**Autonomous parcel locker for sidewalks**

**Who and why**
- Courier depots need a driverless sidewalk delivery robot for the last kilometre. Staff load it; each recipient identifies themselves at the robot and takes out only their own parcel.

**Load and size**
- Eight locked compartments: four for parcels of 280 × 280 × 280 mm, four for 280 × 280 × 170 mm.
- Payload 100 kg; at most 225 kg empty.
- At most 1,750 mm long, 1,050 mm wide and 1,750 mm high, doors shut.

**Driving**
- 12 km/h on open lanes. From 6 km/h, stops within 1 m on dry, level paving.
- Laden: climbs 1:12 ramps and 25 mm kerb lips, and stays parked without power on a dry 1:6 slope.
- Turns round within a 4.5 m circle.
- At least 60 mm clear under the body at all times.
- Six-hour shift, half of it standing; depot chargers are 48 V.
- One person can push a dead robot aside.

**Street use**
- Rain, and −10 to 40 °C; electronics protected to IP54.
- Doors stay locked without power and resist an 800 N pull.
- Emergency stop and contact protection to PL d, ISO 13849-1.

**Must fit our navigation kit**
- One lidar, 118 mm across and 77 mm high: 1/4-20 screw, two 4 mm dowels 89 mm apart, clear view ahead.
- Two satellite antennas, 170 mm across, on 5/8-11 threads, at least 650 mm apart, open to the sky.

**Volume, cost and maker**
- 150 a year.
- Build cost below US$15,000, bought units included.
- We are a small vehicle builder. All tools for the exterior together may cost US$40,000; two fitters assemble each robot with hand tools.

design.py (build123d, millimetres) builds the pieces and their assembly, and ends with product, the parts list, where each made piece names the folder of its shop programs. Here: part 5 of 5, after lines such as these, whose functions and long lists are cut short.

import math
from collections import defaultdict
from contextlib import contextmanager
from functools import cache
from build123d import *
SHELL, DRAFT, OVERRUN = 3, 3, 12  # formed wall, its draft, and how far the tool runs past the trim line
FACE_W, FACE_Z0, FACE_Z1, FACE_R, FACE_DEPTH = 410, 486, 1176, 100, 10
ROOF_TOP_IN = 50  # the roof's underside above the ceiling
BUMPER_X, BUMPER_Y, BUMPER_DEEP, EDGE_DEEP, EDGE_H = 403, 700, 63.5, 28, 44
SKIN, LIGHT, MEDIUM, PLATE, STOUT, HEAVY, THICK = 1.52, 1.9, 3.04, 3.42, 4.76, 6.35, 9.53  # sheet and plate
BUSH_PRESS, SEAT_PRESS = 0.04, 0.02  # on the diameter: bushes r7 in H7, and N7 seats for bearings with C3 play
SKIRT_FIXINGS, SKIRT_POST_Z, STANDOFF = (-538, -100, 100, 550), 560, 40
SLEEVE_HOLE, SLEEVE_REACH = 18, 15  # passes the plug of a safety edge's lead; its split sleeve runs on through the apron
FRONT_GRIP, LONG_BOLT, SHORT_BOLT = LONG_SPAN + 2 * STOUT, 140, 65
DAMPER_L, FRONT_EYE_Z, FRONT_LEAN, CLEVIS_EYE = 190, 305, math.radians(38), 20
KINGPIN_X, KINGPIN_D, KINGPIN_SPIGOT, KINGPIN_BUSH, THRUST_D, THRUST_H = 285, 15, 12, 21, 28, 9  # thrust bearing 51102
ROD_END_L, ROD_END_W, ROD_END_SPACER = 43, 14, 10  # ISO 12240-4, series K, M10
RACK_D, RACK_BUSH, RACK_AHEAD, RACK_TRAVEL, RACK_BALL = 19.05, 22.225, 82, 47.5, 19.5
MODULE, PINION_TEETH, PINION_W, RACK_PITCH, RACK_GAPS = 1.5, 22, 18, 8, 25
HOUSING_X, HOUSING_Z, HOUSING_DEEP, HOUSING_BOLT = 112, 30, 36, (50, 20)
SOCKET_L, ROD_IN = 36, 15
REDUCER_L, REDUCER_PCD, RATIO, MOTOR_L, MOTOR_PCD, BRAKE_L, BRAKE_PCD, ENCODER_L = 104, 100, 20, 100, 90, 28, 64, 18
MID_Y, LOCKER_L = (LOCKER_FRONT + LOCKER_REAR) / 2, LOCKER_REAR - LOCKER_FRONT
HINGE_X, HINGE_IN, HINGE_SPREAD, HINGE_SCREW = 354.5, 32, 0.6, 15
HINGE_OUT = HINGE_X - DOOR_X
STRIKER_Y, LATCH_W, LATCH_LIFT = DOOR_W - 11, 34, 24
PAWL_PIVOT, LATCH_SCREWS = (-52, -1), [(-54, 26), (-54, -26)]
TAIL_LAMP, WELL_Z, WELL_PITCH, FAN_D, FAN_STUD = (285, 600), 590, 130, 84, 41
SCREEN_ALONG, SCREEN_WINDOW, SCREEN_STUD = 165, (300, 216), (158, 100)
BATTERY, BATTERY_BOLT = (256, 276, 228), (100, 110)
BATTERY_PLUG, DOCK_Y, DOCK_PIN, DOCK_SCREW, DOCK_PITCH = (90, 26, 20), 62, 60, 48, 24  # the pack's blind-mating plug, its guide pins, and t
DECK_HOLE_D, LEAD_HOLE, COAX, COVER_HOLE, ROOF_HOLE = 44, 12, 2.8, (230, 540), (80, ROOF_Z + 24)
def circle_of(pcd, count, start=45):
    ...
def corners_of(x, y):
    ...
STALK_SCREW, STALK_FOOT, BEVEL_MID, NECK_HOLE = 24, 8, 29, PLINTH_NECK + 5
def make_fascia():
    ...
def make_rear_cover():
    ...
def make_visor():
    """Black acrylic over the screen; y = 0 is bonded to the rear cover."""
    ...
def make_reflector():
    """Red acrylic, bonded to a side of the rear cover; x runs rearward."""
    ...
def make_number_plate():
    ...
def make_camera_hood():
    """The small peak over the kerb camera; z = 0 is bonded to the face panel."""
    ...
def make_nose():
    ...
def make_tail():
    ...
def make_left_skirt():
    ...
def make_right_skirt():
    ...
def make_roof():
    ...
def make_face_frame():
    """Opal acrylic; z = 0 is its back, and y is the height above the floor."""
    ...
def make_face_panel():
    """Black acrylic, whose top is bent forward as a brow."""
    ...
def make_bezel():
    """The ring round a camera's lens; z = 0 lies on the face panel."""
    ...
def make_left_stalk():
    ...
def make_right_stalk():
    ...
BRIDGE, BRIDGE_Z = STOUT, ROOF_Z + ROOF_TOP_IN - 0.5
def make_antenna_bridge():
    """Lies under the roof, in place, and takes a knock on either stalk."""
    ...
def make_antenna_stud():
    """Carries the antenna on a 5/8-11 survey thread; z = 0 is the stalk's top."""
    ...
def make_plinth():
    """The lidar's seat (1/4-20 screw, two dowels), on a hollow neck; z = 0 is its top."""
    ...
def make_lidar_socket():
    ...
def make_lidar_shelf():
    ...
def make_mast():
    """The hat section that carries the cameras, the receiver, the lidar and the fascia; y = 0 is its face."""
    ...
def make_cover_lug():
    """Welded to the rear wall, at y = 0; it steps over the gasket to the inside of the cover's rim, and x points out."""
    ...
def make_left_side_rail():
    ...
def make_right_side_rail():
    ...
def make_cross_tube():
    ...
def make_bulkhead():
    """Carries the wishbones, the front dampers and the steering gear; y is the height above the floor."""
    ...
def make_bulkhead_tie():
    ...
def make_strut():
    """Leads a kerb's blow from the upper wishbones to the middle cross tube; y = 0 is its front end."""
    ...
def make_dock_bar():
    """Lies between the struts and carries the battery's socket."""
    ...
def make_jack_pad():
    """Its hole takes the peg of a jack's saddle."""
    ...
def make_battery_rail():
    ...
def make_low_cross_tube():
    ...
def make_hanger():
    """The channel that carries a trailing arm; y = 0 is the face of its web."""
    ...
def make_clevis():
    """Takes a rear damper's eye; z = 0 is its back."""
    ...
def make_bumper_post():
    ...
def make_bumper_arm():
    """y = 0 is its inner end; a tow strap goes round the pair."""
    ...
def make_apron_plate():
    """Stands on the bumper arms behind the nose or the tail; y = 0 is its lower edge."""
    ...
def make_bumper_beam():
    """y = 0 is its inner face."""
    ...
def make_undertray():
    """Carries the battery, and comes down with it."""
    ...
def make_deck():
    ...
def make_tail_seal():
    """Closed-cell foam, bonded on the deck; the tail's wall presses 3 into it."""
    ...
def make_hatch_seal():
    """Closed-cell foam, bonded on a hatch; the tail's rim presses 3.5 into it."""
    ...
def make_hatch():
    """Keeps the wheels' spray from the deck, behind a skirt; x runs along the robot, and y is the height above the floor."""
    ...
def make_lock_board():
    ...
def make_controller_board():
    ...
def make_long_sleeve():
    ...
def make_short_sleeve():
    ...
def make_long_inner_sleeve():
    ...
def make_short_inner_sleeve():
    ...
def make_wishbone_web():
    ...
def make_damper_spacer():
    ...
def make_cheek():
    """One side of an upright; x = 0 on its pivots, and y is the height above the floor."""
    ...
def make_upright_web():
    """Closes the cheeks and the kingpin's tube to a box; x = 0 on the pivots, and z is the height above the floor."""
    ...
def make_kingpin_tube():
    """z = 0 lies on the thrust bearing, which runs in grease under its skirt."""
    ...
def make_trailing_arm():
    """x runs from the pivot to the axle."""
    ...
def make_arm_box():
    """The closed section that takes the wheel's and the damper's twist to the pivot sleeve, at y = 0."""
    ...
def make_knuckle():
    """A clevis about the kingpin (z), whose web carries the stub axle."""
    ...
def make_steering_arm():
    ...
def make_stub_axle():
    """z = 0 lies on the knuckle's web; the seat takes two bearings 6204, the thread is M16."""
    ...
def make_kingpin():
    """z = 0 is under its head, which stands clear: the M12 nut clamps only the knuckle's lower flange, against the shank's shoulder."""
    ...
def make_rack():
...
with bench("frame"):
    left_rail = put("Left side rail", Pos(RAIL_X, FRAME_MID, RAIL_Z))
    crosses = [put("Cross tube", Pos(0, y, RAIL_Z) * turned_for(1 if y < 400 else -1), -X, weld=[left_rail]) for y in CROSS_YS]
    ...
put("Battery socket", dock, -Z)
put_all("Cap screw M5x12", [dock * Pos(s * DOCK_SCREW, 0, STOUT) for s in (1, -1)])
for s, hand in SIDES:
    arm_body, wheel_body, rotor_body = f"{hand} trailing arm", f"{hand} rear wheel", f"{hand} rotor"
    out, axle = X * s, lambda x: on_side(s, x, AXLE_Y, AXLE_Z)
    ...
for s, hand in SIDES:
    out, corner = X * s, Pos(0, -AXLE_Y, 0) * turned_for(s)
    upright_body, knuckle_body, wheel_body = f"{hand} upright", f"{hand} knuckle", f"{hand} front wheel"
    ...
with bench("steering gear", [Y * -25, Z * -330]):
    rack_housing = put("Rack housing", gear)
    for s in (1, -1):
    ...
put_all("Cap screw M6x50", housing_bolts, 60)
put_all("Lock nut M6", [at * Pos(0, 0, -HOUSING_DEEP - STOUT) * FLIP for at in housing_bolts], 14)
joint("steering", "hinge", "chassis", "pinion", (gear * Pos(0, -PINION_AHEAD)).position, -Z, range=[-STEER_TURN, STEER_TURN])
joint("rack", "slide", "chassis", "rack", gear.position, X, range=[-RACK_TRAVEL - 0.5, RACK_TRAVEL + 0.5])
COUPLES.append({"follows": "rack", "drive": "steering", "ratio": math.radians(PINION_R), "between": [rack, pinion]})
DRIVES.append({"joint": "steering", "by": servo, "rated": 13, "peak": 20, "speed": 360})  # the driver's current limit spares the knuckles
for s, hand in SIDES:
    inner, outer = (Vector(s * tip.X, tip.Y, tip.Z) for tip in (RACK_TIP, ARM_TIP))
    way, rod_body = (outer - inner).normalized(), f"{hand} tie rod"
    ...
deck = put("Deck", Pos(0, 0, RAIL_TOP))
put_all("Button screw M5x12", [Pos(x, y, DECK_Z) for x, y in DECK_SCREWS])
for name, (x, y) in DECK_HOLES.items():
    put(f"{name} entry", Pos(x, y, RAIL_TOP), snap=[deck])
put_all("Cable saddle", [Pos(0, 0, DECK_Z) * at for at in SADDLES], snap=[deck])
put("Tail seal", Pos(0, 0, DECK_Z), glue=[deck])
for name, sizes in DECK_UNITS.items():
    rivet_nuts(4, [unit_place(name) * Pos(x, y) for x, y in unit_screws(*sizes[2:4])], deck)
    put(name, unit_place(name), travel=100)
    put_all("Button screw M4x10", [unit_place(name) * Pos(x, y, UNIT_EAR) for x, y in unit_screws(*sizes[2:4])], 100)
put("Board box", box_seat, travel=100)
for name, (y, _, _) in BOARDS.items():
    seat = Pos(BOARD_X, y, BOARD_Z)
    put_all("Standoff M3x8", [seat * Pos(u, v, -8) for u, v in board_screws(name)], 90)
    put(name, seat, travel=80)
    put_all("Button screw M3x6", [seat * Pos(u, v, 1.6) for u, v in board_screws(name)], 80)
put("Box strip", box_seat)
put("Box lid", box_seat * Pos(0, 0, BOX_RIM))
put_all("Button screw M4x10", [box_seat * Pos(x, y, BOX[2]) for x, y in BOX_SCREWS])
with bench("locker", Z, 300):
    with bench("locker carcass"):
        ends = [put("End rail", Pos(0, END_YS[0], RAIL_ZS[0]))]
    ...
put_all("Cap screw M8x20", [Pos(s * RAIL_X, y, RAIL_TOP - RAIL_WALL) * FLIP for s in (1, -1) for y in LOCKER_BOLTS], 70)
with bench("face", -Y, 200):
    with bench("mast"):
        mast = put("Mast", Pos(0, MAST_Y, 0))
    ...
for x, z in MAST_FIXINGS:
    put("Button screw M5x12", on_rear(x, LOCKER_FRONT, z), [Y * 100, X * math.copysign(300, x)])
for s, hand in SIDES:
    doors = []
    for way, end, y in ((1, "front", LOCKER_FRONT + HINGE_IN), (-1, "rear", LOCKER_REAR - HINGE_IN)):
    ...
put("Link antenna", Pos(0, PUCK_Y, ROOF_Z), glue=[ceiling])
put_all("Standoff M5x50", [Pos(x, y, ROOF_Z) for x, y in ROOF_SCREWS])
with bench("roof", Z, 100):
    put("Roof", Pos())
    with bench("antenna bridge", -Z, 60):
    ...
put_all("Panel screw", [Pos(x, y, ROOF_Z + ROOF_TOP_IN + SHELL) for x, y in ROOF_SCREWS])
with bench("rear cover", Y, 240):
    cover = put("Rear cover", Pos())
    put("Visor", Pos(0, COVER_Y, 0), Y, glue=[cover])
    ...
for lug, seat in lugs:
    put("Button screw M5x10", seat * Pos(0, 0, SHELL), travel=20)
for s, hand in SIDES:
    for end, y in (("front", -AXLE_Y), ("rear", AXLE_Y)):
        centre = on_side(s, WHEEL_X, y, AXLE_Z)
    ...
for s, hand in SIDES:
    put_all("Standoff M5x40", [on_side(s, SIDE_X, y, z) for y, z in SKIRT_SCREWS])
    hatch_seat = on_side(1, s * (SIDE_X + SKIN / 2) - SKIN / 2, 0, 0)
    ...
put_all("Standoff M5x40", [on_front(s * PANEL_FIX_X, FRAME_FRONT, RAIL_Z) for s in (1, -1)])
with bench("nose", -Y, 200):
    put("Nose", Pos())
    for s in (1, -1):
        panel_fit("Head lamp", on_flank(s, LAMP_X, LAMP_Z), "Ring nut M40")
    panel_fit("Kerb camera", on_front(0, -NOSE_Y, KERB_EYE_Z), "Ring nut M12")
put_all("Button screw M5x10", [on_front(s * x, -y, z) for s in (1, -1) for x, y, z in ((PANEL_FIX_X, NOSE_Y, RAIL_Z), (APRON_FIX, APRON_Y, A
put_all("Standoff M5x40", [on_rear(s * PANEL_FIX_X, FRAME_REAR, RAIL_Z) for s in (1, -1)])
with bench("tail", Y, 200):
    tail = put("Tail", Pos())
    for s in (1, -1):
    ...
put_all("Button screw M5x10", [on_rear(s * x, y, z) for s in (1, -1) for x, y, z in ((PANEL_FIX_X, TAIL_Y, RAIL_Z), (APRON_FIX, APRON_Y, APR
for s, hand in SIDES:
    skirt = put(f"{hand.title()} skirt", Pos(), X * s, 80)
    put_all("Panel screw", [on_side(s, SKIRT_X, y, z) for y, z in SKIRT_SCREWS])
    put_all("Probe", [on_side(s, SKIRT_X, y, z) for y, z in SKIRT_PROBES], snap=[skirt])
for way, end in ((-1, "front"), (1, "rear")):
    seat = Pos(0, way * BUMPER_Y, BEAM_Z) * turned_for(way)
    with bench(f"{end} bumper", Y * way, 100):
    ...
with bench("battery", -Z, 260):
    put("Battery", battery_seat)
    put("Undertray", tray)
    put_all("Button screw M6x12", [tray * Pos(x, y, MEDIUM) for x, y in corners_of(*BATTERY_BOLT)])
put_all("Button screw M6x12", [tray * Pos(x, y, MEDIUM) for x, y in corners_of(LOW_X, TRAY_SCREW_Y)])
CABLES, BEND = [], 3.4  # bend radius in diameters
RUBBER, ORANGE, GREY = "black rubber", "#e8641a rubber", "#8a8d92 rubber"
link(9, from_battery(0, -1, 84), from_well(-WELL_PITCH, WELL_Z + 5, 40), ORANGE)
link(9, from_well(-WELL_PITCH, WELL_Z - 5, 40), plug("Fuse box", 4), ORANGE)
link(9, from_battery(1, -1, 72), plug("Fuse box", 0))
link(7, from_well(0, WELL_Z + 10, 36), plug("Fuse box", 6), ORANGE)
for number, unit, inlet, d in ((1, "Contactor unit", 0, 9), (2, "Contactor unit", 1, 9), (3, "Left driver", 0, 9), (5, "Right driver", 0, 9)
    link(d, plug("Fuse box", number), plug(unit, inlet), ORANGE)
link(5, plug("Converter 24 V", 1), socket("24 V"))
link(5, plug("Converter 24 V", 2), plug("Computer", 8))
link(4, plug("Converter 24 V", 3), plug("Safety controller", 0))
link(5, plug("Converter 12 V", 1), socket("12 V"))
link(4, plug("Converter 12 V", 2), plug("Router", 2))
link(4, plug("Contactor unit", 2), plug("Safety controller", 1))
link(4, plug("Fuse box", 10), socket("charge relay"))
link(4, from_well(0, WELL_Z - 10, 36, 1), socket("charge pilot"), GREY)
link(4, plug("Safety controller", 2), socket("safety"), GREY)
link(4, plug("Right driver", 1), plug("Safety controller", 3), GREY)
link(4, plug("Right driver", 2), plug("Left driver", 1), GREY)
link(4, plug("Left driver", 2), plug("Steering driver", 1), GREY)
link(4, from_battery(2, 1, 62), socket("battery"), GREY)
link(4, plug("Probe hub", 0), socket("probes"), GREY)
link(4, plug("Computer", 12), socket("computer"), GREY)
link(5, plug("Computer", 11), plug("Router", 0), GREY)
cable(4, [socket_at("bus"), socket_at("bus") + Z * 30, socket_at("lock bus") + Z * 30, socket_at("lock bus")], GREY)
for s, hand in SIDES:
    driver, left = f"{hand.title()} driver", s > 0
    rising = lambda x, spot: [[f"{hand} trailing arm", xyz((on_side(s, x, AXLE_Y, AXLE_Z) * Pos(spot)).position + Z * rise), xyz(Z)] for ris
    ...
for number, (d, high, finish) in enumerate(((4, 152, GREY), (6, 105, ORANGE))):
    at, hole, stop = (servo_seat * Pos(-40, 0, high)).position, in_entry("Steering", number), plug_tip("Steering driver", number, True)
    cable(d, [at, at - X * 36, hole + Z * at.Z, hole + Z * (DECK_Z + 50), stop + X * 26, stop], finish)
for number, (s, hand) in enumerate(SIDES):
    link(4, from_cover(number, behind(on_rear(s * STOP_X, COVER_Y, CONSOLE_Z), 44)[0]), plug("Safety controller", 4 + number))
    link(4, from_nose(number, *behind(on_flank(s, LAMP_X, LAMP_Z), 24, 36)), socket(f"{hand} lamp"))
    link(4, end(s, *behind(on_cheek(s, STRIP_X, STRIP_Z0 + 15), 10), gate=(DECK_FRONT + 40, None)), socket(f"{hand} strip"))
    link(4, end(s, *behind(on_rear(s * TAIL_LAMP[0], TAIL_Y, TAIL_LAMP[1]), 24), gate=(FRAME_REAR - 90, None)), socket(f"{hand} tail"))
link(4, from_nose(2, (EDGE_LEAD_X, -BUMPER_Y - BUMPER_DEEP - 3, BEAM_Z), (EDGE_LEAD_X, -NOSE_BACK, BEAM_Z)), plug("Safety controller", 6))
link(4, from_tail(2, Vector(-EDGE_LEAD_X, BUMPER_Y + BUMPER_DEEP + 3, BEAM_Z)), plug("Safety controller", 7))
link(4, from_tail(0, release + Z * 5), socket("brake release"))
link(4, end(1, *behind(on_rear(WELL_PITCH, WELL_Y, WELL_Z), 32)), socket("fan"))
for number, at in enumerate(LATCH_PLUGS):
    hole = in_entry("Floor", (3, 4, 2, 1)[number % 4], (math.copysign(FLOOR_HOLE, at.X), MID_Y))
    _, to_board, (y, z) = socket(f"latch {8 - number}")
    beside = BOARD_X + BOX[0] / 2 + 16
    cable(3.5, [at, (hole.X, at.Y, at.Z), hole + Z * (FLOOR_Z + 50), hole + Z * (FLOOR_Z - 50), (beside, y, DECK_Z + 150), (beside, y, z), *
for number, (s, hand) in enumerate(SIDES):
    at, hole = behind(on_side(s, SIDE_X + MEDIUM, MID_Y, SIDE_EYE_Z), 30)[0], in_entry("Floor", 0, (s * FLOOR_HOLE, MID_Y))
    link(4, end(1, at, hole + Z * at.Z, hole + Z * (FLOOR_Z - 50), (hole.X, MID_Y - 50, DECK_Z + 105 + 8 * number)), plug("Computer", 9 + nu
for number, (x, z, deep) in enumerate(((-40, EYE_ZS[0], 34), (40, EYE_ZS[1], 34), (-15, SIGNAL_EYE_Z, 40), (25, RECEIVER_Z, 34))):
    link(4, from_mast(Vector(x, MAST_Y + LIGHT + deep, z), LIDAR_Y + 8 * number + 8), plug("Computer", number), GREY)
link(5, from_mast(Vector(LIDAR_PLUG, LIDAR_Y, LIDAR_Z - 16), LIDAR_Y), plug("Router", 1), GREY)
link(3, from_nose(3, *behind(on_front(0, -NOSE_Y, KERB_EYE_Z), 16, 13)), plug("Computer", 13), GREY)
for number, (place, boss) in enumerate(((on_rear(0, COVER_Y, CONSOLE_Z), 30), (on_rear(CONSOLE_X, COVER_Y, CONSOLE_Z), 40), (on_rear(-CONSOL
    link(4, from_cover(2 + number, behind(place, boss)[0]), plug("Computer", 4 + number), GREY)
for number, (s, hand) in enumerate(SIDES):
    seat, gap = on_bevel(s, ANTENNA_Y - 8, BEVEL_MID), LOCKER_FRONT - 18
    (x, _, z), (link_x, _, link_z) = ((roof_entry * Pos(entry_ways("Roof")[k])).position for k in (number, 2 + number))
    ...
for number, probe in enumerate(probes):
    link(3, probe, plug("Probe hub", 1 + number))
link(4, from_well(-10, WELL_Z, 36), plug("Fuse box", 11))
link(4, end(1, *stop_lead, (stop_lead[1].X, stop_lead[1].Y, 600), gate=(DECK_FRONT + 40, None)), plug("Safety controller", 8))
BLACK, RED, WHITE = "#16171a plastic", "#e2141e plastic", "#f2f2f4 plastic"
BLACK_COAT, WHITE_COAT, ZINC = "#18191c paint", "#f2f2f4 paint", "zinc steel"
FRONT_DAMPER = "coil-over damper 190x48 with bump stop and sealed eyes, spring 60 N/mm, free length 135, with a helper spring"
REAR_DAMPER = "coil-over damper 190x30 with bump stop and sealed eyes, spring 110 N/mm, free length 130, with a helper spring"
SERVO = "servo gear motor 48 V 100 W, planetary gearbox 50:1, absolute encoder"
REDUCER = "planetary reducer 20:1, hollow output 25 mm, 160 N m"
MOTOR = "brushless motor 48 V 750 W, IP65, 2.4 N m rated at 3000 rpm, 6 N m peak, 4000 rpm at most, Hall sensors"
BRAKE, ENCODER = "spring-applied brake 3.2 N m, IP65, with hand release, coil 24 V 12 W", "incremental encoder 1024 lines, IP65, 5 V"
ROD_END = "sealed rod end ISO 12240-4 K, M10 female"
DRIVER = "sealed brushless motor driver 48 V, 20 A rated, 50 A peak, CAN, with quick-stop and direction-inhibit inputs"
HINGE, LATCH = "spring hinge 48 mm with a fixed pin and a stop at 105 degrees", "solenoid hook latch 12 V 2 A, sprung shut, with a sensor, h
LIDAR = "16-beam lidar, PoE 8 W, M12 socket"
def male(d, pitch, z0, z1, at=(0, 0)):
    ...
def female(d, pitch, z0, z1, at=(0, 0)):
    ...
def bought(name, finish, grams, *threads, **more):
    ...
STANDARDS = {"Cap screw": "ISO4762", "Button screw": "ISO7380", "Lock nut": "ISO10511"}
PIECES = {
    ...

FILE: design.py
    "Front damper rod": bought(FRONT_DAMPER, "chrome", 210),
    "Front spring": bought(FRONT_DAMPER, "#c81820 paint", 400),
    "Rear damper body": bought(REAR_DAMPER, BLACK_COAT, 320),
    "Rear damper rod": bought(REAR_DAMPER, "chrome", 210),
    "Rear spring": bought(REAR_DAMPER, "#c81820 paint", 480),
    "Inner ball stud": bought("axial ball joint M10", ZINC, 42, male(10, 1.5, 0, -14)),
    "Inner ball socket": bought("axial ball joint M10", ZINC, 55, female(10, 1.5, SOCKET_L, SOCKET_L - 20)),
    "Rod end": bought(ROD_END, ZINC, 58, female(10, 1.5, ROD_END_L, ROD_END_L - 20)),
    "Rod end ball": bought(ROD_END, "chrome", 18),
    "Cone spacer": bought("rod end cone spacer M10 x 10", ZINC, 8),
    "Steering servo": bought(SERVO, BLACK_COAT, 1900),
    "Steering output": bought(SERVO, "steel", 90, female(5, 0.8, -HOUSING_Z - PINION_W / 2 + 0.5, -HOUSING_Z + 5)),
    "Reducer": bought(REDUCER, "aluminium", 3100, *[female(8, 1.25, 0, -14, at) for at in circle_of(REDUCER_PCD, 4)], *[female(6, 1, -REDUCER_L, 15 - REDUCER_L, at) for at in circle_of(MOTOR_PCD, 4)]),
    "Reducer output": bought(REDUCER, "steel", 480),
    "Reducer input": bought(REDUCER, "steel", 300),
    "Motor stator": bought(MOTOR, BLACK_COAT, 2050, *[female(4, 0.7, -MOTOR_L, 10 - MOTOR_L, at) for at in circle_of(BRAKE_PCD, 3, 30)]),
    "Motor rotor": bought(MOTOR, "steel", 850),
    "Brake": bought(BRAKE, ZINC, 720, *[female(3, 0.5, -BRAKE_L, 8 - BRAKE_L, (s * ENCODER_SCREW, 0)) for s in (1, -1)]),
    "Brake disc": bought(BRAKE, "#6b5a48 plastic", 60),
    "Encoder": bought(ENCODER, BLACK, 45),
    "Encoder disc": bought(ENCODER, "steel", 10),
    "Hinge block": bought(HINGE, BLACK_COAT, 55),
    "Hinge leaf": bought(HINGE, BLACK_COAT, 25, *[{"male": False, "d": 4, "pitch": 0.7, "from": [-HINGE_OUT, LEAF_FIX_Y, z], "to": [5 - HINGE_OUT, LEAF_FIX_Y, z]} for z in (HINGE_SCREW, -HINGE_SCREW)]),
    "Latch": bought(LATCH, ZINC, 170, *[{"male": False, "d": 4, "pitch": 0.7, "from": [x, 0, z], "to": [x, 9, z]} for x, z in LATCH_SCREWS]),
    "Latch pawl": bought(LATCH, "steel", 15),
    "Lidar": bought(LIDAR, "#b4b8c0 paint", 760, female(6.35, 1.27, 0, 10)),
    "Lidar window": bought(LIDAR, "#124a66 plastic", 90),
    "Antenna": bought("GNSS survey antenna, 5/8-11 mount, TNC socket", WHITE, 420, female(15.875, 2.309, 0, 18)),
    "Link antenna": bought("adhesive LTE and Wi-Fi puck antenna with two SMA leads", BLACK, 110),
    "Stereo camera": bought("stereo camera, USB 3, 5 V 2 W", BLACK, 180, *[female(4, 0.7, 0, -9, (x, 0)) for x in (30, -30)]),
    "Signal camera": bought("traffic-light camera, USB 3, 5 V 2 W", BLACK, 140, *[female(4, 0.7, 0, -9, (x, 0)) for x in (42, -42)]),
    "Receiver": bought("two-antenna GNSS receiver with inertial unit, USB, 5 V 3 W", "#3a3c42 paint", 260, *[female(4, 0.7, 0, -9, (x, 0)) for x in (52, -52)]),
    "Round camera": bought("sealed camera M22, USB, 5 V 1 W", "#55585e plastic", 60, male(22, 1.5, 0, -30)),
    "Kerb camera": bought("sealed kerb camera, USB, 5 V 1 W, with an M12 socket in its threaded boss", BLACK, 70, male(12, 1, 0, -16)),
    "Probe": bought("ultrasonic probe 22 mm, snap collar for 3 mm", "#e6e6e8 plastic", 15),
    "Face probe": bought("ultrasonic probe 22 mm, snap collar for 10 mm", "#e6e6e8 plastic", 15),
    "Head lamp": bought("LED lamp 78 mm, white, 24 V 5 W", "#f0bcb8 plastic", 90, male(40, 1.5, 0, -24)),
    "Tail lamp": bought("LED lamp 78 mm, red, 24 V 2 W", "#7a0c10 plastic", 80, male(40, 1.5, 0, -24)),
    "Light strip": bought("LED indicator strip 560 mm, smoked lens, 24 V 4 W", "#4a4452 plastic", 150),
    "Safety edge": bought("safety edge 806 mm, two normally closed contacts", "#565a66 rubber", 520, material="rubber EPDM"),
    "Stop button": bought("emergency stop button 22 mm, two normally closed contacts", RED, 60, male(22, 1.5, 0, -20)),
    "Main switch": bought("battery isolator switch 60 V 100 A with a removable key", BLACK, 180, male(22, 1.5, 0, -20)),
    "Brake release": bought("key-locked pull handle for two Bowden cables, with a switch", "#3a3c42 plastic", 140, male(22, 1.5, 0, -20)),
    "Charge socket": bought("charge socket 60 V 30 A, finger-safe, with pilot contacts, auxiliary contacts for 24 V and cap", BLACK, 90, male(40, 1.5, 0, -20)),
    "Scanner": bought("panel code scanner, USB, 5 V 1 W", "#3a3c42 plastic", 70, male(40, 1.5, 0, -20)),
    "Speaker": bought("panel speaker, USB, 5 V 3 W", "#3a3c42 plastic", 80, male(40, 1.5, 0, -20)),
    "Screen": bought("panel touch screen 13 inch, USB-C, 12 W", "#2c3438 plastic", 1700, *[male(4, 0.7, 0, -12, at) for at in corners_of(*SCREEN_STUD)]),
    "Fan": bought("filter fan 80 mm, 24 V 3 W", BLACK, 170, *[male(4, 0.7, 0, -12, at) for at in corners_of(FAN_STUD, FAN_STUD)[::2]]),
    "Outlet filter": bought("snap-in outlet filter 85 mm, IP54", BLACK, 35),
    "Battery": bought("sealed LiFePO4 battery pack 48 V 40 Ah with protection board, thermistor, 100 A fuse and blind-mating plug", "#2f4f8a paint", 21000, *[female(6, 1, 0, 12, at) for at in corners_of(*BATTERY_BOLT)]),
    "Battery socket": bought("blind-mating battery socket 60 V 120 A with four signal contacts, IP67, floating", BLACK, 260, *[female(5, 0.8, 0, -12, (s * DOCK_SCREW, 0)) for s in (1, -1)]),
    "Steering driver": bought("servo driver 48 V 10 A, CAN", "#3a3c42 paint", 400),
    "Converter 24 V": bought("DC converter 48 V to 24 V 300 W", "aluminium", 500),
    "Converter 12 V": bought("DC converter 48 V to 12 V 100 W", "aluminium", 420),
    "Contactor unit": bought("two contactors 60 V 120 A in series with mirror contacts and precharge, sealed, coils 24 V 4 W", BLACK, 900),
    "Left driver": bought(DRIVER, "#3a3c42 paint", 700),
    "Right driver": bought(DRIVER, "#3a3c42 paint", 700),
    "Fuse box": bought("sealed fuse box 60 V with 100 A breaker, a live and a switched bus, and a charge relay with a 30 A fuse and two diode-isolated 24 V inputs to its coil", BLACK, 1200),
    "Computer": bought("fanless computer with graphics module, 24 V 90 W", "#3a3c42 paint", 3800),
    "Router": bought("gigabit router with mobile modem and PoE, 12 V 20 W", "#3a3c42 paint", 400),
    "Safety controller": bought("sealed safety controller 24 V 5 W, PL d: eight two-channel inputs with test pulses, monitored outputs with fast demagnetisation, CAN", "#d9b400 plastic", 600),
    "Probe hub": bought("ultrasonic controller, 12 channels, CAN, 24 V 3 W", BLACK, 300),
    "Board box": bought("enclosure 336x144x72, IP65, base", "#b9bcc0 plastic", 400, *[female(4, 0.7, BOX_RIM, BOX_RIM - 10, at) for at in BOX_SCREWS], material="PC"),
    "Box lid": bought("enclosure lid 336x144 with gasket", "#b9bcc0 plastic", 175, material="PC"),
    "Box strip": bought("split cable entry strip, 24 ways", RUBBER, 55, material="rubber EPDM"),
    **{name: {"bought": name.replace(kind, standard)} for name in PLACES for kind, standard in STANDARDS.items() if name.startswith(kind)},
}

if __name__ == "__main__":
    assembly = Compound(children=[
        *[at * make_fascia() for at in PLACES["Fascia"]],  # Fascia
        *[at * make_rear_cover() for at in PLACES["Rear cover"]],  # Rear cover
        *[at * make_nose() for at in PLACES["Nose"]],  # Nose
        *[at * make_tail() for at in PLACES["Tail"]],  # Tail
        *[at * make_left_skirt() for at in PLACES["Left skirt"]],  # Left skirt
        *[at * make_right_skirt() for at in PLACES["Right skirt"]],  # Right skirt
        *[at * make_roof() for at in PLACES["Roof"]],  # Roof
        *[at * make_face_frame() for at in PLACES["Face frame"]],  # Face frame
        *[at * make_face_panel() for at in PLACES["Face panel"]],  # Face panel
        *[at * make_visor() for at in PLACES["Visor"]],  # Visor
        *[at * make_reflector() for at in PLACES["Reflector"]],  # Reflector
        *[at * make_number_plate() for at in PLACES["Number plate"]],  # Number plate
        *[at * make_camera_hood() for at in PLACES["Camera hood"]],  # Camera hood
        *[at * make_bezel() for at in PLACES["White bezel"]],  # White bezel
        *[at * make_bezel() for at in PLACES["Black bezel"]],  # Black bezel
        *[at * make_left_stalk() for at in PLACES["Left stalk"]],  # Left stalk
        *[at * make_right_stalk() for at in PLACES["Right stalk"]],  # Right stalk
        *[at * make_antenna_bridge() for at in PLACES["Antenna bridge"]],  # Antenna bridge
        *[at * make_antenna_stud() for at in PLACES["Antenna stud"]],  # Antenna stud
        *[at * make_plinth() for at in PLACES["Lidar plinth"]],  # Lidar plinth
        *[at * make_lidar_socket() for at in PLACES["Lidar socket"]],  # Lidar socket
        *[at * make_lidar_shelf() for at in PLACES["Lidar shelf"]],  # Lidar shelf
        *[at * make_mast() for at in PLACES["Mast"]],  # Mast
        *[at * make_cover_lug() for at in PLACES["Cover lug"]],  # Cover lug
        *[at * make_left_side_rail() for at in PLACES["Left side rail"]],  # Left side rail
        *[at * make_right_side_rail() for at in PLACES["Right side rail"]],  # Right side rail
        *[at * make_cross_tube() for at in PLACES["Cross tube"]],  # Cross tube
        *[at * make_bulkhead() for at in PLACES["Bulkhead"]],  # Bulkhead
        *[at * make_bulkhead_tie() for at in PLACES["Bulkhead tie"]],  # Bulkhead tie
        *[at * make_strut() for at in PLACES["Strut"]],  # Strut
        *[at * make_dock_bar() for at in PLACES["Dock bar"]],  # Dock bar
        *[at * make_jack_pad() for at in PLACES["Jack pad"]],  # Jack pad
        *[at * make_battery_rail() for at in PLACES["Battery rail"]],  # Battery rail
        *[at * make_low_cross_tube() for at in PLACES["Low cross tube"]],  # Low cross tube
        *[at * make_hanger() for at in PLACES["Hanger"]],  # Hanger
        *[at * make_clevis() for at in PLACES["Damper clevis"]],  # Damper clevis
        *[at * make_bumper_post() for at in PLACES["Bumper post"]],  # Bumper post
        *[at * make_bumper_arm() for at in PLACES["Bumper arm"]],  # Bumper arm
        *[at * make_apron_plate() for at in PLACES["Apron plate"]],  # Apron plate
        *[at * make_bumper_beam() for at in PLACES["Bumper beam"]],  # Bumper beam
        *[at * make_undertray() for at in PLACES["Undertray"]],  # Undertray
        *[at * make_deck() for at in PLACES["Deck"]],  # Deck
        *[at * make_hatch() for at in PLACES["Hatch"]],  # Hatch
        *[at * make_lock_board() for at in PLACES["Lock board"]],  # Lock board
        *[at * make_controller_board() for at in PLACES["Controller board"]],  # Controller board
        *[at * make_long_sleeve() for at in PLACES["Long sleeve"]],  # Long sleeve
        *[at * make_short_sleeve() for at in PLACES["Short sleeve"]],  # Short sleeve
        *[at * make_long_inner_sleeve() for at in PLACES["Long inner sleeve"]],  # Long inner sleeve
        *[at * make_short_inner_sleeve() for at in PLACES["Short inner sleeve"]],  # Short inner sleeve
        *[at * make_wishbone_web() for at in PLACES["Wishbone web"]],  # Wishbone web
        *[at * make_damper_spacer() for at in PLACES["Damper spacer"]],  # Damper spacer
        *[at * make_cheek() for at in PLACES["Upright cheek"]],  # Upright cheek
        *[at * make_upright_web() for at in PLACES["Upright web"]],  # Upright web
        *[at * make_kingpin_tube() for at in PLACES["Kingpin tube"]],  # Kingpin tube
        *[at * make_trailing_arm() for at in PLACES["Trailing arm"]],  # Trailing arm
        *[at * make_arm_box() for at in PLACES["Arm box"]],  # Arm box
        *[at * make_knuckle() for at in PLACES["Knuckle"]],  # Knuckle
        *[at * make_steering_arm() for at in PLACES["Steering arm"]],  # Steering arm
        *[at * make_stub_axle() for at in PLACES["Stub axle"]],  # Stub axle
        *[at * make_kingpin() for at in PLACES["Kingpin"]],  # Kingpin
        *[at * make_rack() for at in PLACES["Rack"]],  # Rack
        *[at * make_pinion() for at in PLACES["Pinion"]],  # Pinion
        *[at * make_rack_housing() for at in PLACES["Rack housing"]],  # Rack housing
        *[at * make_tie_rod() for at in PLACES["Tie rod"]],  # Tie rod
        *[at * make_front_hub() for at in PLACES["Front hub"]],  # Front hub
        *[at * make_rear_hub() for at in PLACES["Rear hub"]],  # Rear hub
        *[at * make_bearing_housing() for at in PLACES["Bearing housing"]],  # Bearing housing
        *[at * make_wheel_shaft() for at in PLACES["Wheel shaft"]],  # Wheel shaft
        *[at * make_front_inner_spacer() for at in PLACES["Front inner spacer"]],  # Front inner spacer
        *[at * make_rear_inner_spacer() for at in PLACES["Rear inner spacer"]],  # Rear inner spacer
        *[at * make_rear_outer_spacer() for at in PLACES["Rear outer spacer"]],  # Rear outer spacer
        *[at * make_hub_cap() for at in PLACES["Hub cap"]],  # Hub cap
        *[at * make_sill() for at in PLACES["Sill"]],  # Sill
        *[at * make_post_a() for at in PLACES["Post A"]],  # Post A
        *[at * make_post_b() for at in PLACES["Post B"]],  # Post B
        *[at * make_long_rail() for at in PLACES["Long rail"]],  # Long rail
        *[at * make_end_rail() for at in PLACES["End rail"]],  # End rail

        *[at * make_floor() for at in PLACES["Locker floor"]],  # Locker floor
        *[at * make_ceiling() for at in PLACES["Ceiling"]],  # Ceiling
        *[at * make_front_wall() for at in PLACES["Front wall"]],  # Front wall
        *[at * make_rear_wall() for at in PLACES["Rear wall"]],  # Rear wall
        *[at * make_divider() for at in PLACES["Divider"]],  # Divider
        *[at * make_shelf() for at in PLACES["Shelf"]],  # Shelf
        *[at * make_lower_spine() for at in PLACES["Lower spine"]],  # Lower spine
        *[at * make_upper_spine() for at in PLACES["Upper spine"]],  # Upper spine
        *[at * make_post_cover() for at in PLACES["Post cover"]],  # Post cover
        *[at * make_lower_door() for at in PLACES["Lower door"]],  # Lower door
        *[at * make_upper_door() for at in PLACES["Upper door"]],  # Upper door
        *[at * make_lower_liner() for at in PLACES["Lower liner"]],  # Lower liner
        *[at * make_upper_liner() for at in PLACES["Upper liner"]],  # Upper liner
        *[at * make_lower_seal() for at in PLACES["Lower seal"]],  # Lower seal
        *[at * make_upper_seal() for at in PLACES["Upper seal"]],  # Upper seal
        *[at * make_fascia_gasket() for at in PLACES["Fascia gasket"]],  # Fascia gasket
        *[at * make_cover_gasket() for at in PLACES["Cover gasket"]],  # Cover gasket
        *[at * make_post_gasket() for at in PLACES["Post gasket"]],  # Post gasket
        *[at * make_tail_seal() for at in PLACES["Tail seal"]],  # Tail seal
        *[at * make_hatch_seal() for at in PLACES["Hatch seal"]],  # Hatch seal
        *[at * make_striker() for at in PLACES["Striker"]],  # Striker
        *[at * make_button_screw(3, 6) for at in PLACES["Button screw M3x6"]],  # Button screw M3x6
        *[at * make_button_screw(4, 6) for at in PLACES["Button screw M4x6"]],  # Button screw M4x6
        *[at * make_button_screw(4, 8) for at in PLACES["Button screw M4x8"]],  # Button screw M4x8
        *[at * make_button_screw(4, 10) for at in PLACES["Button screw M4x10"]],  # Button screw M4x10
        *[at * make_button_screw(4, 12) for at in PLACES["Button screw M4x12"]],  # Button screw M4x12
        *[at * make_button_screw(4, 14) for at in PLACES["Button screw M4x14"]],  # Button screw M4x14
        *[at * make_button_screw(5, 10) for at in PLACES["Button screw M5x10"]],  # Button screw M5x10
        *[at * make_button_screw(5, 12) for at in PLACES["Button screw M5x12"]],  # Button screw M5x12
        *[at * make_button_screw(6, 12) for at in PLACES["Button screw M6x12"]],  # Button screw M6x12
        *[at * make_cap_screw(3, 8) for at in PLACES["Cap screw M3x8"]],  # Cap screw M3x8
        *[at * make_cap_screw(4, 35) for at in PLACES["Cap screw M4x35"]],  # Cap screw M4x35
        *[at * make_cap_screw(5, 12) for at in PLACES["Cap screw M5x12"]],  # Cap screw M5x12
        *[at * make_cap_screw(5, 16) for at in PLACES["Cap screw M5x16"]],  # Cap screw M5x16
        *[at * make_cap_screw(6, 12) for at in PLACES["Cap screw M6x12"]],  # Cap screw M6x12
        *[at * make_cap_screw(6, 20) for at in PLACES["Cap screw M6x20"]],  # Cap screw M6x20
        *[at * make_cap_screw(6, 50) for at in PLACES["Cap screw M6x50"]],  # Cap screw M6x50
        *[at * make_cap_screw(8, 20) for at in PLACES["Cap screw M8x20"]],  # Cap screw M8x20
        *[at * make_cap_screw(8, 35) for at in PLACES["Cap screw M8x35"]],  # Cap screw M8x35
        *[at * make_cap_screw(10, 60) for at in PLACES["Cap screw M10x60"]],  # Cap screw M10x60
        *[at * make_cap_screw(10, SHORT_BOLT) for at in PLACES["Cap screw M10x65"]],  # Cap screw M10x65
        *[at * make_cap_screw(10, LONG_BOLT) for at in PLACES["Cap screw M10x140"]],  # Cap screw M10x140
        *[at * make_lock_nut(4) for at in PLACES["Lock nut M4"]],  # Lock nut M4
        *[at * make_lock_nut(6) for at in PLACES["Lock nut M6"]],  # Lock nut M6
        *[at * make_lock_nut(10) for at in PLACES["Lock nut M10"]],  # Lock nut M10
        *[at * make_lock_nut(12) for at in PLACES["Lock nut M12"]],  # Lock nut M12
        *[at * make_lock_nut(16) for at in PLACES["Lock nut M16"]],  # Lock nut M16
        *[at * make_wheel_bolt() for at in PLACES["Wheel bolt"]],  # Wheel bolt
        *[at * make_bonding_stud() for at in PLACES["Bonding stud"]],  # Bonding stud
        *[at * make_panel_screw() for at in PLACES["Panel screw"]],  # Panel screw
        *[at * make_thin_nut(10, 16, 5) for at in PLACES["Thin nut M10"]],  # Thin nut M10
        *[at * make_thin_nut(12, 15, 4) for at in PLACES["Ring nut M12"]],  # Ring nut M12
        *[at * make_thin_nut(22, 27, 5) for at in PLACES["Ring nut M22"]],  # Ring nut M22
        *[at * make_thin_nut(40, 46, 6) for at in PLACES["Ring nut M40"]],  # Ring nut M40
        *[at * make_ring(17, 30, 3) for at in PLACES["Washer 16"]],  # Washer 16
        *[at * make_ring(17, 40, HUB_WASHER) for at in PLACES["Hub washer"]],  # Hub washer
        *[at * make_ring(5.3, 20, 1.2) for at in PLACES["Washer 5"]],  # Washer 5
        *[at * make_dowel() for at in PLACES["Dowel 4x10"]],  # Dowel 4x10
        *[at * make_rivet_nut(4) for at in PLACES["Rivet nut M4"]],  # Rivet nut M4
        *[at * make_rivet_nut(5) for at in PLACES["Rivet nut M5"]],  # Rivet nut M5
        *[at * make_rivet_nut(5, closed=True) for at in PLACES["Sealed rivet nut M5"]],  # Sealed rivet nut M5
        *[at * make_rivet_nut(6) for at in PLACES["Rivet nut M6"]],  # Rivet nut M6
        *[at * make_rivet_nut(8) for at in PLACES["Rivet nut M8"]],  # Rivet nut M8
        *[at * make_blind_rivet() for at in PLACES["Blind rivet"]],  # Blind rivet
        *[at * make_insert() for at in PLACES["Insert M4"]],  # Insert M4
        *[at * make_lidar_screw() for at in PLACES["Lidar screw"]],  # Lidar screw
        *[at * make_standoff(3, 5.5, 8, 6) for at in PLACES["Standoff M3x8"]],  # Standoff M3x8
        *[at * make_standoff(5, 16, STANDOFF, 8) for at in PLACES["Standoff M5x40"]],  # Standoff M5x40
        *[at * make_standoff(5, 16, ROOF_TOP_IN, 8) for at in PLACES["Standoff M5x50"]],  # Standoff M5x50
        *[at * make_key(KEY_W, KEY_H, 36) for at in PLACES["Key 8x36"]],  # Key 8x36
        *[at * make_key(KEY_W, KEY_H, 40) for at in PLACES["Key 8x40"]],  # Key 8x40
        *[at * make_circlip() for at in PLACES["Circlip 52"]],  # Circlip 52
        *[at * make_ring(20, 28.6, 14) for at in PLACES["Bearing 6204 inner"]],  # Bearing 6204 inner
        *[at * make_ring(29.2, 47, 14) for at in PLACES["Bearing 6204 outer"]],  # Bearing 6204 outer
        *[at * make_ring(25, 33.6, 15) for at in PLACES["Bearing 6205 inner"]],  # Bearing 6205 inner
        *[at * make_ring(34.2, 52, 15) for at in PLACES["Bearing 6205 outer"]],  # Bearing 6205 outer
        *[at * make_ring(KINGPIN_D + 0.02, THRUST_D, THRUST_H) for at in PLACES["Thrust bearing"]],  # Thrust bearing
        *[at * make_ring(30, 52.2, 7) for at in PLACES["Shaft seal"]],  # Shaft seal
        *[at * make_ring(25, 30, 17) for at in PLACES["Seal sleeve"]],  # Seal sleeve
        *[at * make_ring(28, 47.2, 7) for at in PLACES["Hub seal"]],  # Hub seal
        *[at * make_dust_cap() for at in PLACES["Dust cap"]],  # Dust cap
        *[at * make_o_ring() for at in PLACES["O-ring"]],  # O-ring
        *[at * make_v_ring() for at in PLACES["V-ring"]],  # V-ring
        *[at * make_flanged_bush() for at in PLACES["Pivot bush"]],  # Pivot bush
        *[at * make_ring(KINGPIN_D + 0.04, KINGPIN_BUSH + BUSH_PRESS, 16) for at in PLACES["Kingpin bush"]],  # Kingpin bush
        *[at * make_ring(RACK_D, RACK_BUSH + BUSH_PRESS, 16) for at in PLACES["Rack bush"]],  # Rack bush
        *[at * make_bellows() for at in PLACES["Rack bellows"]],  # Rack bellows
        *[at * make_ear_clamp(BOOT_CUFFS[0]) for at in PLACES["Wide ear clamp"]],  # Wide ear clamp
        *[at * make_ear_clamp(BOOT_CUFFS[1]) for at in PLACES["Narrow ear clamp"]],  # Narrow ear clamp
        *[at * make_entry("Steering", MEDIUM) for at in PLACES["Steering entry"]],  # Steering entry
        *[at * make_entry("Nose", MEDIUM) for at in PLACES["Nose entry"]],  # Nose entry
        *[at * make_entry("Battery", MEDIUM) for at in PLACES["Battery entry"]],  # Battery entry
        *[at * make_entry("Motor", MEDIUM) for at in PLACES["Motor entry"]],  # Motor entry
        *[at * make_entry("Brake", MEDIUM) for at in PLACES["Brake entry"]],  # Brake entry
        *[at * make_entry("Tail", MEDIUM) for at in PLACES["Tail entry"]],  # Tail entry
        *[at * make_entry("Cover", SKIN) for at in PLACES["Cover entry"]],  # Cover entry
        *[at * make_entry("Floor", SKIN) for at in PLACES["Floor entry"]],  # Floor entry
        *[at * make_entry("Roof", SKIN) for at in PLACES["Roof entry"]],  # Roof entry
        *[at * make_entry("Hatch", SKIN) for at in PLACES["Hatch entry"]],  # Hatch entry
        *[at * make_ring(4, SLEEVE_HOLE + 0.3, BUMPER_DEEP + SLEEVE_REACH) for at in PLACES["Lead sleeve"]],  # Lead sleeve
        *[at * make_grommet(BRIDGE, LEAD_HOLE) for at in PLACES["Bridge grommet"]],  # Bridge grommet
        *[at * make_grommet(SHELL, NECK_HOLE) for at in PLACES["Neck grommet"]],  # Neck grommet
        *[at * make_ring(COAX, LEAD_HOLE + 0.2, 5) for at in PLACES["Lead bung"]],  # Lead bung
        *[at * make_saddle() for at in PLACES["Cable saddle"]],  # Cable saddle
        *[at * make_end_cap() for at in PLACES["End cap"]],  # End cap
        *[at * make_tyre() for at in PLACES["Tyre"]],  # Tyre
        *[at * make_rim() for at in PLACES["Rim"]],  # Rim
        *[at * make_damper_body("front") for at in PLACES["Front damper body"]],  # Front damper body
        *[at * make_damper_rod() for at in PLACES["Front damper rod"]],  # Front damper rod
        *[at * make_coil_spring(DAMPER_L - 2 * SPRING_SEAT) for at in PLACES["Front spring"]],  # Front spring
        *[at * make_damper_body("rear") for at in PLACES["Rear damper body"]],  # Rear damper body
        *[at * make_damper_rod() for at in PLACES["Rear damper rod"]],  # Rear damper rod
        *[at * make_coil_spring(DAMPER_L - 2 * SPRING_SEAT) for at in PLACES["Rear spring"]],  # Rear spring
        *[at * make_inner_ball() for at in PLACES["Inner ball stud"]],  # Inner ball stud
        *[at * make_inner_socket() for at in PLACES["Inner ball socket"]],  # Inner ball socket
        *[at * make_rod_end() for at in PLACES["Rod end"]],  # Rod end
        *[at * make_rod_end_ball() for at in PLACES["Rod end ball"]],  # Rod end ball
        *[at * make_cone_spacer() for at in PLACES["Cone spacer"]],  # Cone spacer
        *[at * make_steering_servo() for at in PLACES["Steering servo"]],  # Steering servo
        *[at * make_steering_output() for at in PLACES["Steering output"]],  # Steering output
        *[at * make_reducer() for at in PLACES["Reducer"]],  # Reducer
        *[at * make_reducer_output() for at in PLACES["Reducer output"]],  # Reducer output
        *[at * make_reducer_input() for at in PLACES["Reducer input"]],  # Reducer input
        *[at * make_motor_stator() for at in PLACES["Motor stator"]],  # Motor stator
        *[at * make_motor_rotor() for at in PLACES["Motor rotor"]],  # Motor rotor
        *[at * make_brake() for at in PLACES["Brake"]],  # Brake
        *[at * make_brake_disc() for at in PLACES["Brake disc"]],  # Brake disc
        *[at * make_encoder() for at in PLACES["Encoder"]],  # Encoder
        *[at * make_encoder_disc() for at in PLACES["Encoder disc"]],  # Encoder disc
        *[at * make_hinge_block() for at in PLACES["Hinge block"]],  # Hinge block
        *[at * make_hinge_leaf() for at in PLACES["Hinge leaf"]],  # Hinge leaf
        *[at * make_latch() for at in PLACES["Latch"]],  # Latch
        *[at * make_pawl() for at in PLACES["Latch pawl"]],  # Latch pawl
        *[at * make_lidar() for at in PLACES["Lidar"]],  # Lidar
        *[at * make_lidar_window() for at in PLACES["Lidar window"]],  # Lidar window
        *[at * make_antenna() for at in PLACES["Antenna"]],  # Antenna
        *[at * make_puck() for at in PLACES["Link antenna"]],  # Link antenna
        *[at * make_stereo_camera() for at in PLACES["Stereo camera"]],  # Stereo camera
        *[at * make_signal_camera() for at in PLACES["Signal camera"]],  # Signal camera
        *[at * make_receiver() for at in PLACES["Receiver"]],  # Receiver
        *[at * make_round_camera() for at in PLACES["Round camera"]],  # Round camera
        *[at * make_kerb_camera() for at in PLACES["Kerb camera"]],  # Kerb camera
        *[at * make_probe(SHELL) for at in PLACES["Probe"]],  # Probe
        *[at * make_probe(FACE_DEPTH) for at in PLACES["Face probe"]],  # Face probe
        *[at * make_lamp() for at in PLACES["Head lamp"]],  # Head lamp
        *[at * make_lamp() for at in PLACES["Tail lamp"]],  # Tail lamp
        *[at * make_light_strip() for at in PLACES["Light strip"]],  # Light strip
        *[at * make_safety_edge() for at in PLACES["Safety edge"]],  # Safety edge
        *[at * make_stop_button() for at in PLACES["Stop button"]],  # Stop button
        *[at * make_main_switch() for at in PLACES["Main switch"]],  # Main switch
        *[at * make_brake_release() for at in PLACES["Brake release"]],  # Brake release
        *[at * make_charge_socket() for at in PLACES["Charge socket"]],  # Charge socket
        *[at * make_scanner() for at in PLACES["Scanner"]],  # Scanner
        *[at * make_speaker() for at in PLACES["Speaker"]],  # Speaker
        *[at * make_screen() for at in PLACES["Screen"]],  # Screen
        *[at * make_fan() for at in PLACES["Fan"]],  # Fan
        *[at * make_outlet() for at in PLACES["Outlet filter"]],  # Outlet filter
        *[at * make_battery() for at in PLACES["Battery"]],  # Battery
        *[at * make_battery_socket() for at in PLACES["Battery socket"]],  # Battery socket
        *[at * make_deck_unit("Steering driver") for at in PLACES["Steering driver"]],  # Steering driver
        *[at * make_deck_unit("Converter 24 V") for at in PLACES["Converter 24 V"]],  # Converter 24 V
        *[at * make_deck_unit("Converter 12 V") for at in PLACES["Converter 12 V"]],  # Converter 12 V
        *[at * make_deck_unit("Contactor unit") for at in PLACES["Contactor unit"]],  # Contactor unit
        *[at * make_deck_unit("Left driver") for at in PLACES["Left driver"]],  # Left driver
        *[at * make_deck_unit("Right driver") for at in PLACES["Right driver"]],  # Right driver
        *[at * make_deck_unit("Fuse box") for at in PLACES["Fuse box"]],  # Fuse box
        *[at * make_deck_unit("Computer") for at in PLACES["Computer"]],  # Computer
        *[at * make_deck_unit("Router") for at in PLACES["Router"]],  # Router
        *[at * make_deck_unit("Safety controller") for at in PLACES["Safety controller"]],  # Safety controller
        *[at * make_deck_unit("Probe hub") for at in PLACES["Probe hub"]],  # Probe hub
        *[at * make_board_box() for at in PLACES["Board box"]],  # Board box
        *[at * make_box_lid() for at in PLACES["Box lid"]],  # Box lid
        *[at * make_box_strip() for at in PLACES["Box strip"]],  # Box strip
    ])

    product = {
        "name": "Sidewalk delivery robot",
        "yearly": 150,
        "pieces": PIECES,
        "bodies": dict(BODIES),
        "joins": JOINS,
        "joints": JOINTS,
        "loops": LOOPS,
        "couples": COUPLES,
        "stops": STOPS,
        "springs": SPRINGS,
        "bends": BENDS,
        "drives": DRIVES,
        "rolls": {"along": [0, -1, 0], "wheels": WHEELS},
        "tools": [{"on": "Locker floor-1", "at": [0, MID_Y, 900], "payload_kg": 100}],
        "carries": [{"on": ["Locker floor-1"], "newtons": 700}, {"on": ["Shelf-1", "Shelf-2"], "newtons": 300}],
        # Rails
        #   48 V live: pack (40 Ah, 100 A fuse) -> blind-mating socket -> main switch -> fuse box, 9 mm cables; feeds both converters and the steering driver (10 A, 6 mm).
        #   48 V switched: fuse box -> both contactors (120 A) -> fuse box -> wheel drivers (20 A rated, 50 A peak each), 9 mm.
        #   48 V charging: charge socket -> 30 A fuse and charge relay in the fuse box, 7 mm. The socket is dead until its pilot finds a charger; the drives then stay off.
        #   24 V from the charger: charge socket's auxiliary contacts, which mate last -> the charge relay's second coil input, 4 mm; so a pack that has switched itself off charges too.
        #   24 V, 12.5 A: converter -> controller board and computer (90 W), 5 mm cables; safety controller, on a fuse of its own, 4 mm.
        #   12 V, 8 A: converter -> lock board (5 mm) and router (4 mm).
        #   5 V: a regulator on each board; the computer's USB ports; each driver's encoder port.
        # Loads and inputs
        #   Wheel motors (750 W): left and right driver, 10 mm phase and Hall cable; their encoders: the same driver, 4 mm.
        #   Wheel brakes (24 V 12 W) and both contactor coils: monitored outputs of the safety controller, 4 mm; it reads the mirror contacts before each start.
        #   Steering servo (100 W): steering driver, 6 mm; its absolute encoder: the same driver, 4 mm.
        #   Charge relay, fan, head lamps, light strips, tail lamps: one low-side output each on the controller board, 4 mm.
        #   Charge pilot and the brake release's switch: inputs of the controller board, 4 mm.
        #   Latches (12 V 2 A, one at a time) with their sensors: lock board, outputs 1 to 8, 3.5 mm; RS-485 to the controller board.
        #   Stop buttons and safety edges: a two-channel input each on the safety controller, 4 mm.
        #     A button stops the wheels by motors and brakes with the steering held; then both contactors drop and the steering driver is disabled.
        #     An edge stops them too, and then bars only its own direction, so the robot backs off.
        #     Without power the brakes close; the handle on the tail opens them, and the robot is pushed.
        #   Safety controller, battery, probe hub and computer: CAN to the controller board, 4 mm; ten probes: probe hub, 3 mm.
        #   Drivers: CAN and the stop and inhibit lines in one chain from the safety controller, 4 mm.
        #   Cameras, GNSS receiver, scanner, speaker, screen: computer, USB, 3 and 4 mm; GNSS antennas: receiver, 2.8 mm coax.
        #   Lidar: router, Ethernet with PoE, 5 mm; LTE and Wi-Fi antenna: router, two 2.8 mm coax.
        "cables": CABLES,
        "order": ORDER,
        "show": [
            {"move": {"roll": 700}, "seconds": 1.4},
            {"move": {"steering": 150}, "seconds": 0.6},
            {"move": {"steering": -150}, "seconds": 1},
            {"move": {"steering": 0}, "seconds": 0.6},
            {"move": {"left front lower latch": LATCH_LIFT, "left rear upper latch": LATCH_LIFT}, "seconds": 0.3},
            {"move": {"left front lower door": 100, "left rear upper door": 100}, "seconds": 1.2},
            {"move": {"left front lower door": 0, "left rear upper door": 0}, "seconds": 1},
            {"move": {"left front lower latch": 0, "left rear upper latch": 0}, "seconds": 0.3},
        ],
        # The deck's bay is closed by gaskets and cable entries; the fan blows filtered air in, and it leaves through a filter in each hatch.
        "spec": {"grams": 200000, "size": [920, 1583, 1548], "volts": 48, "run_hours": 6},
    }
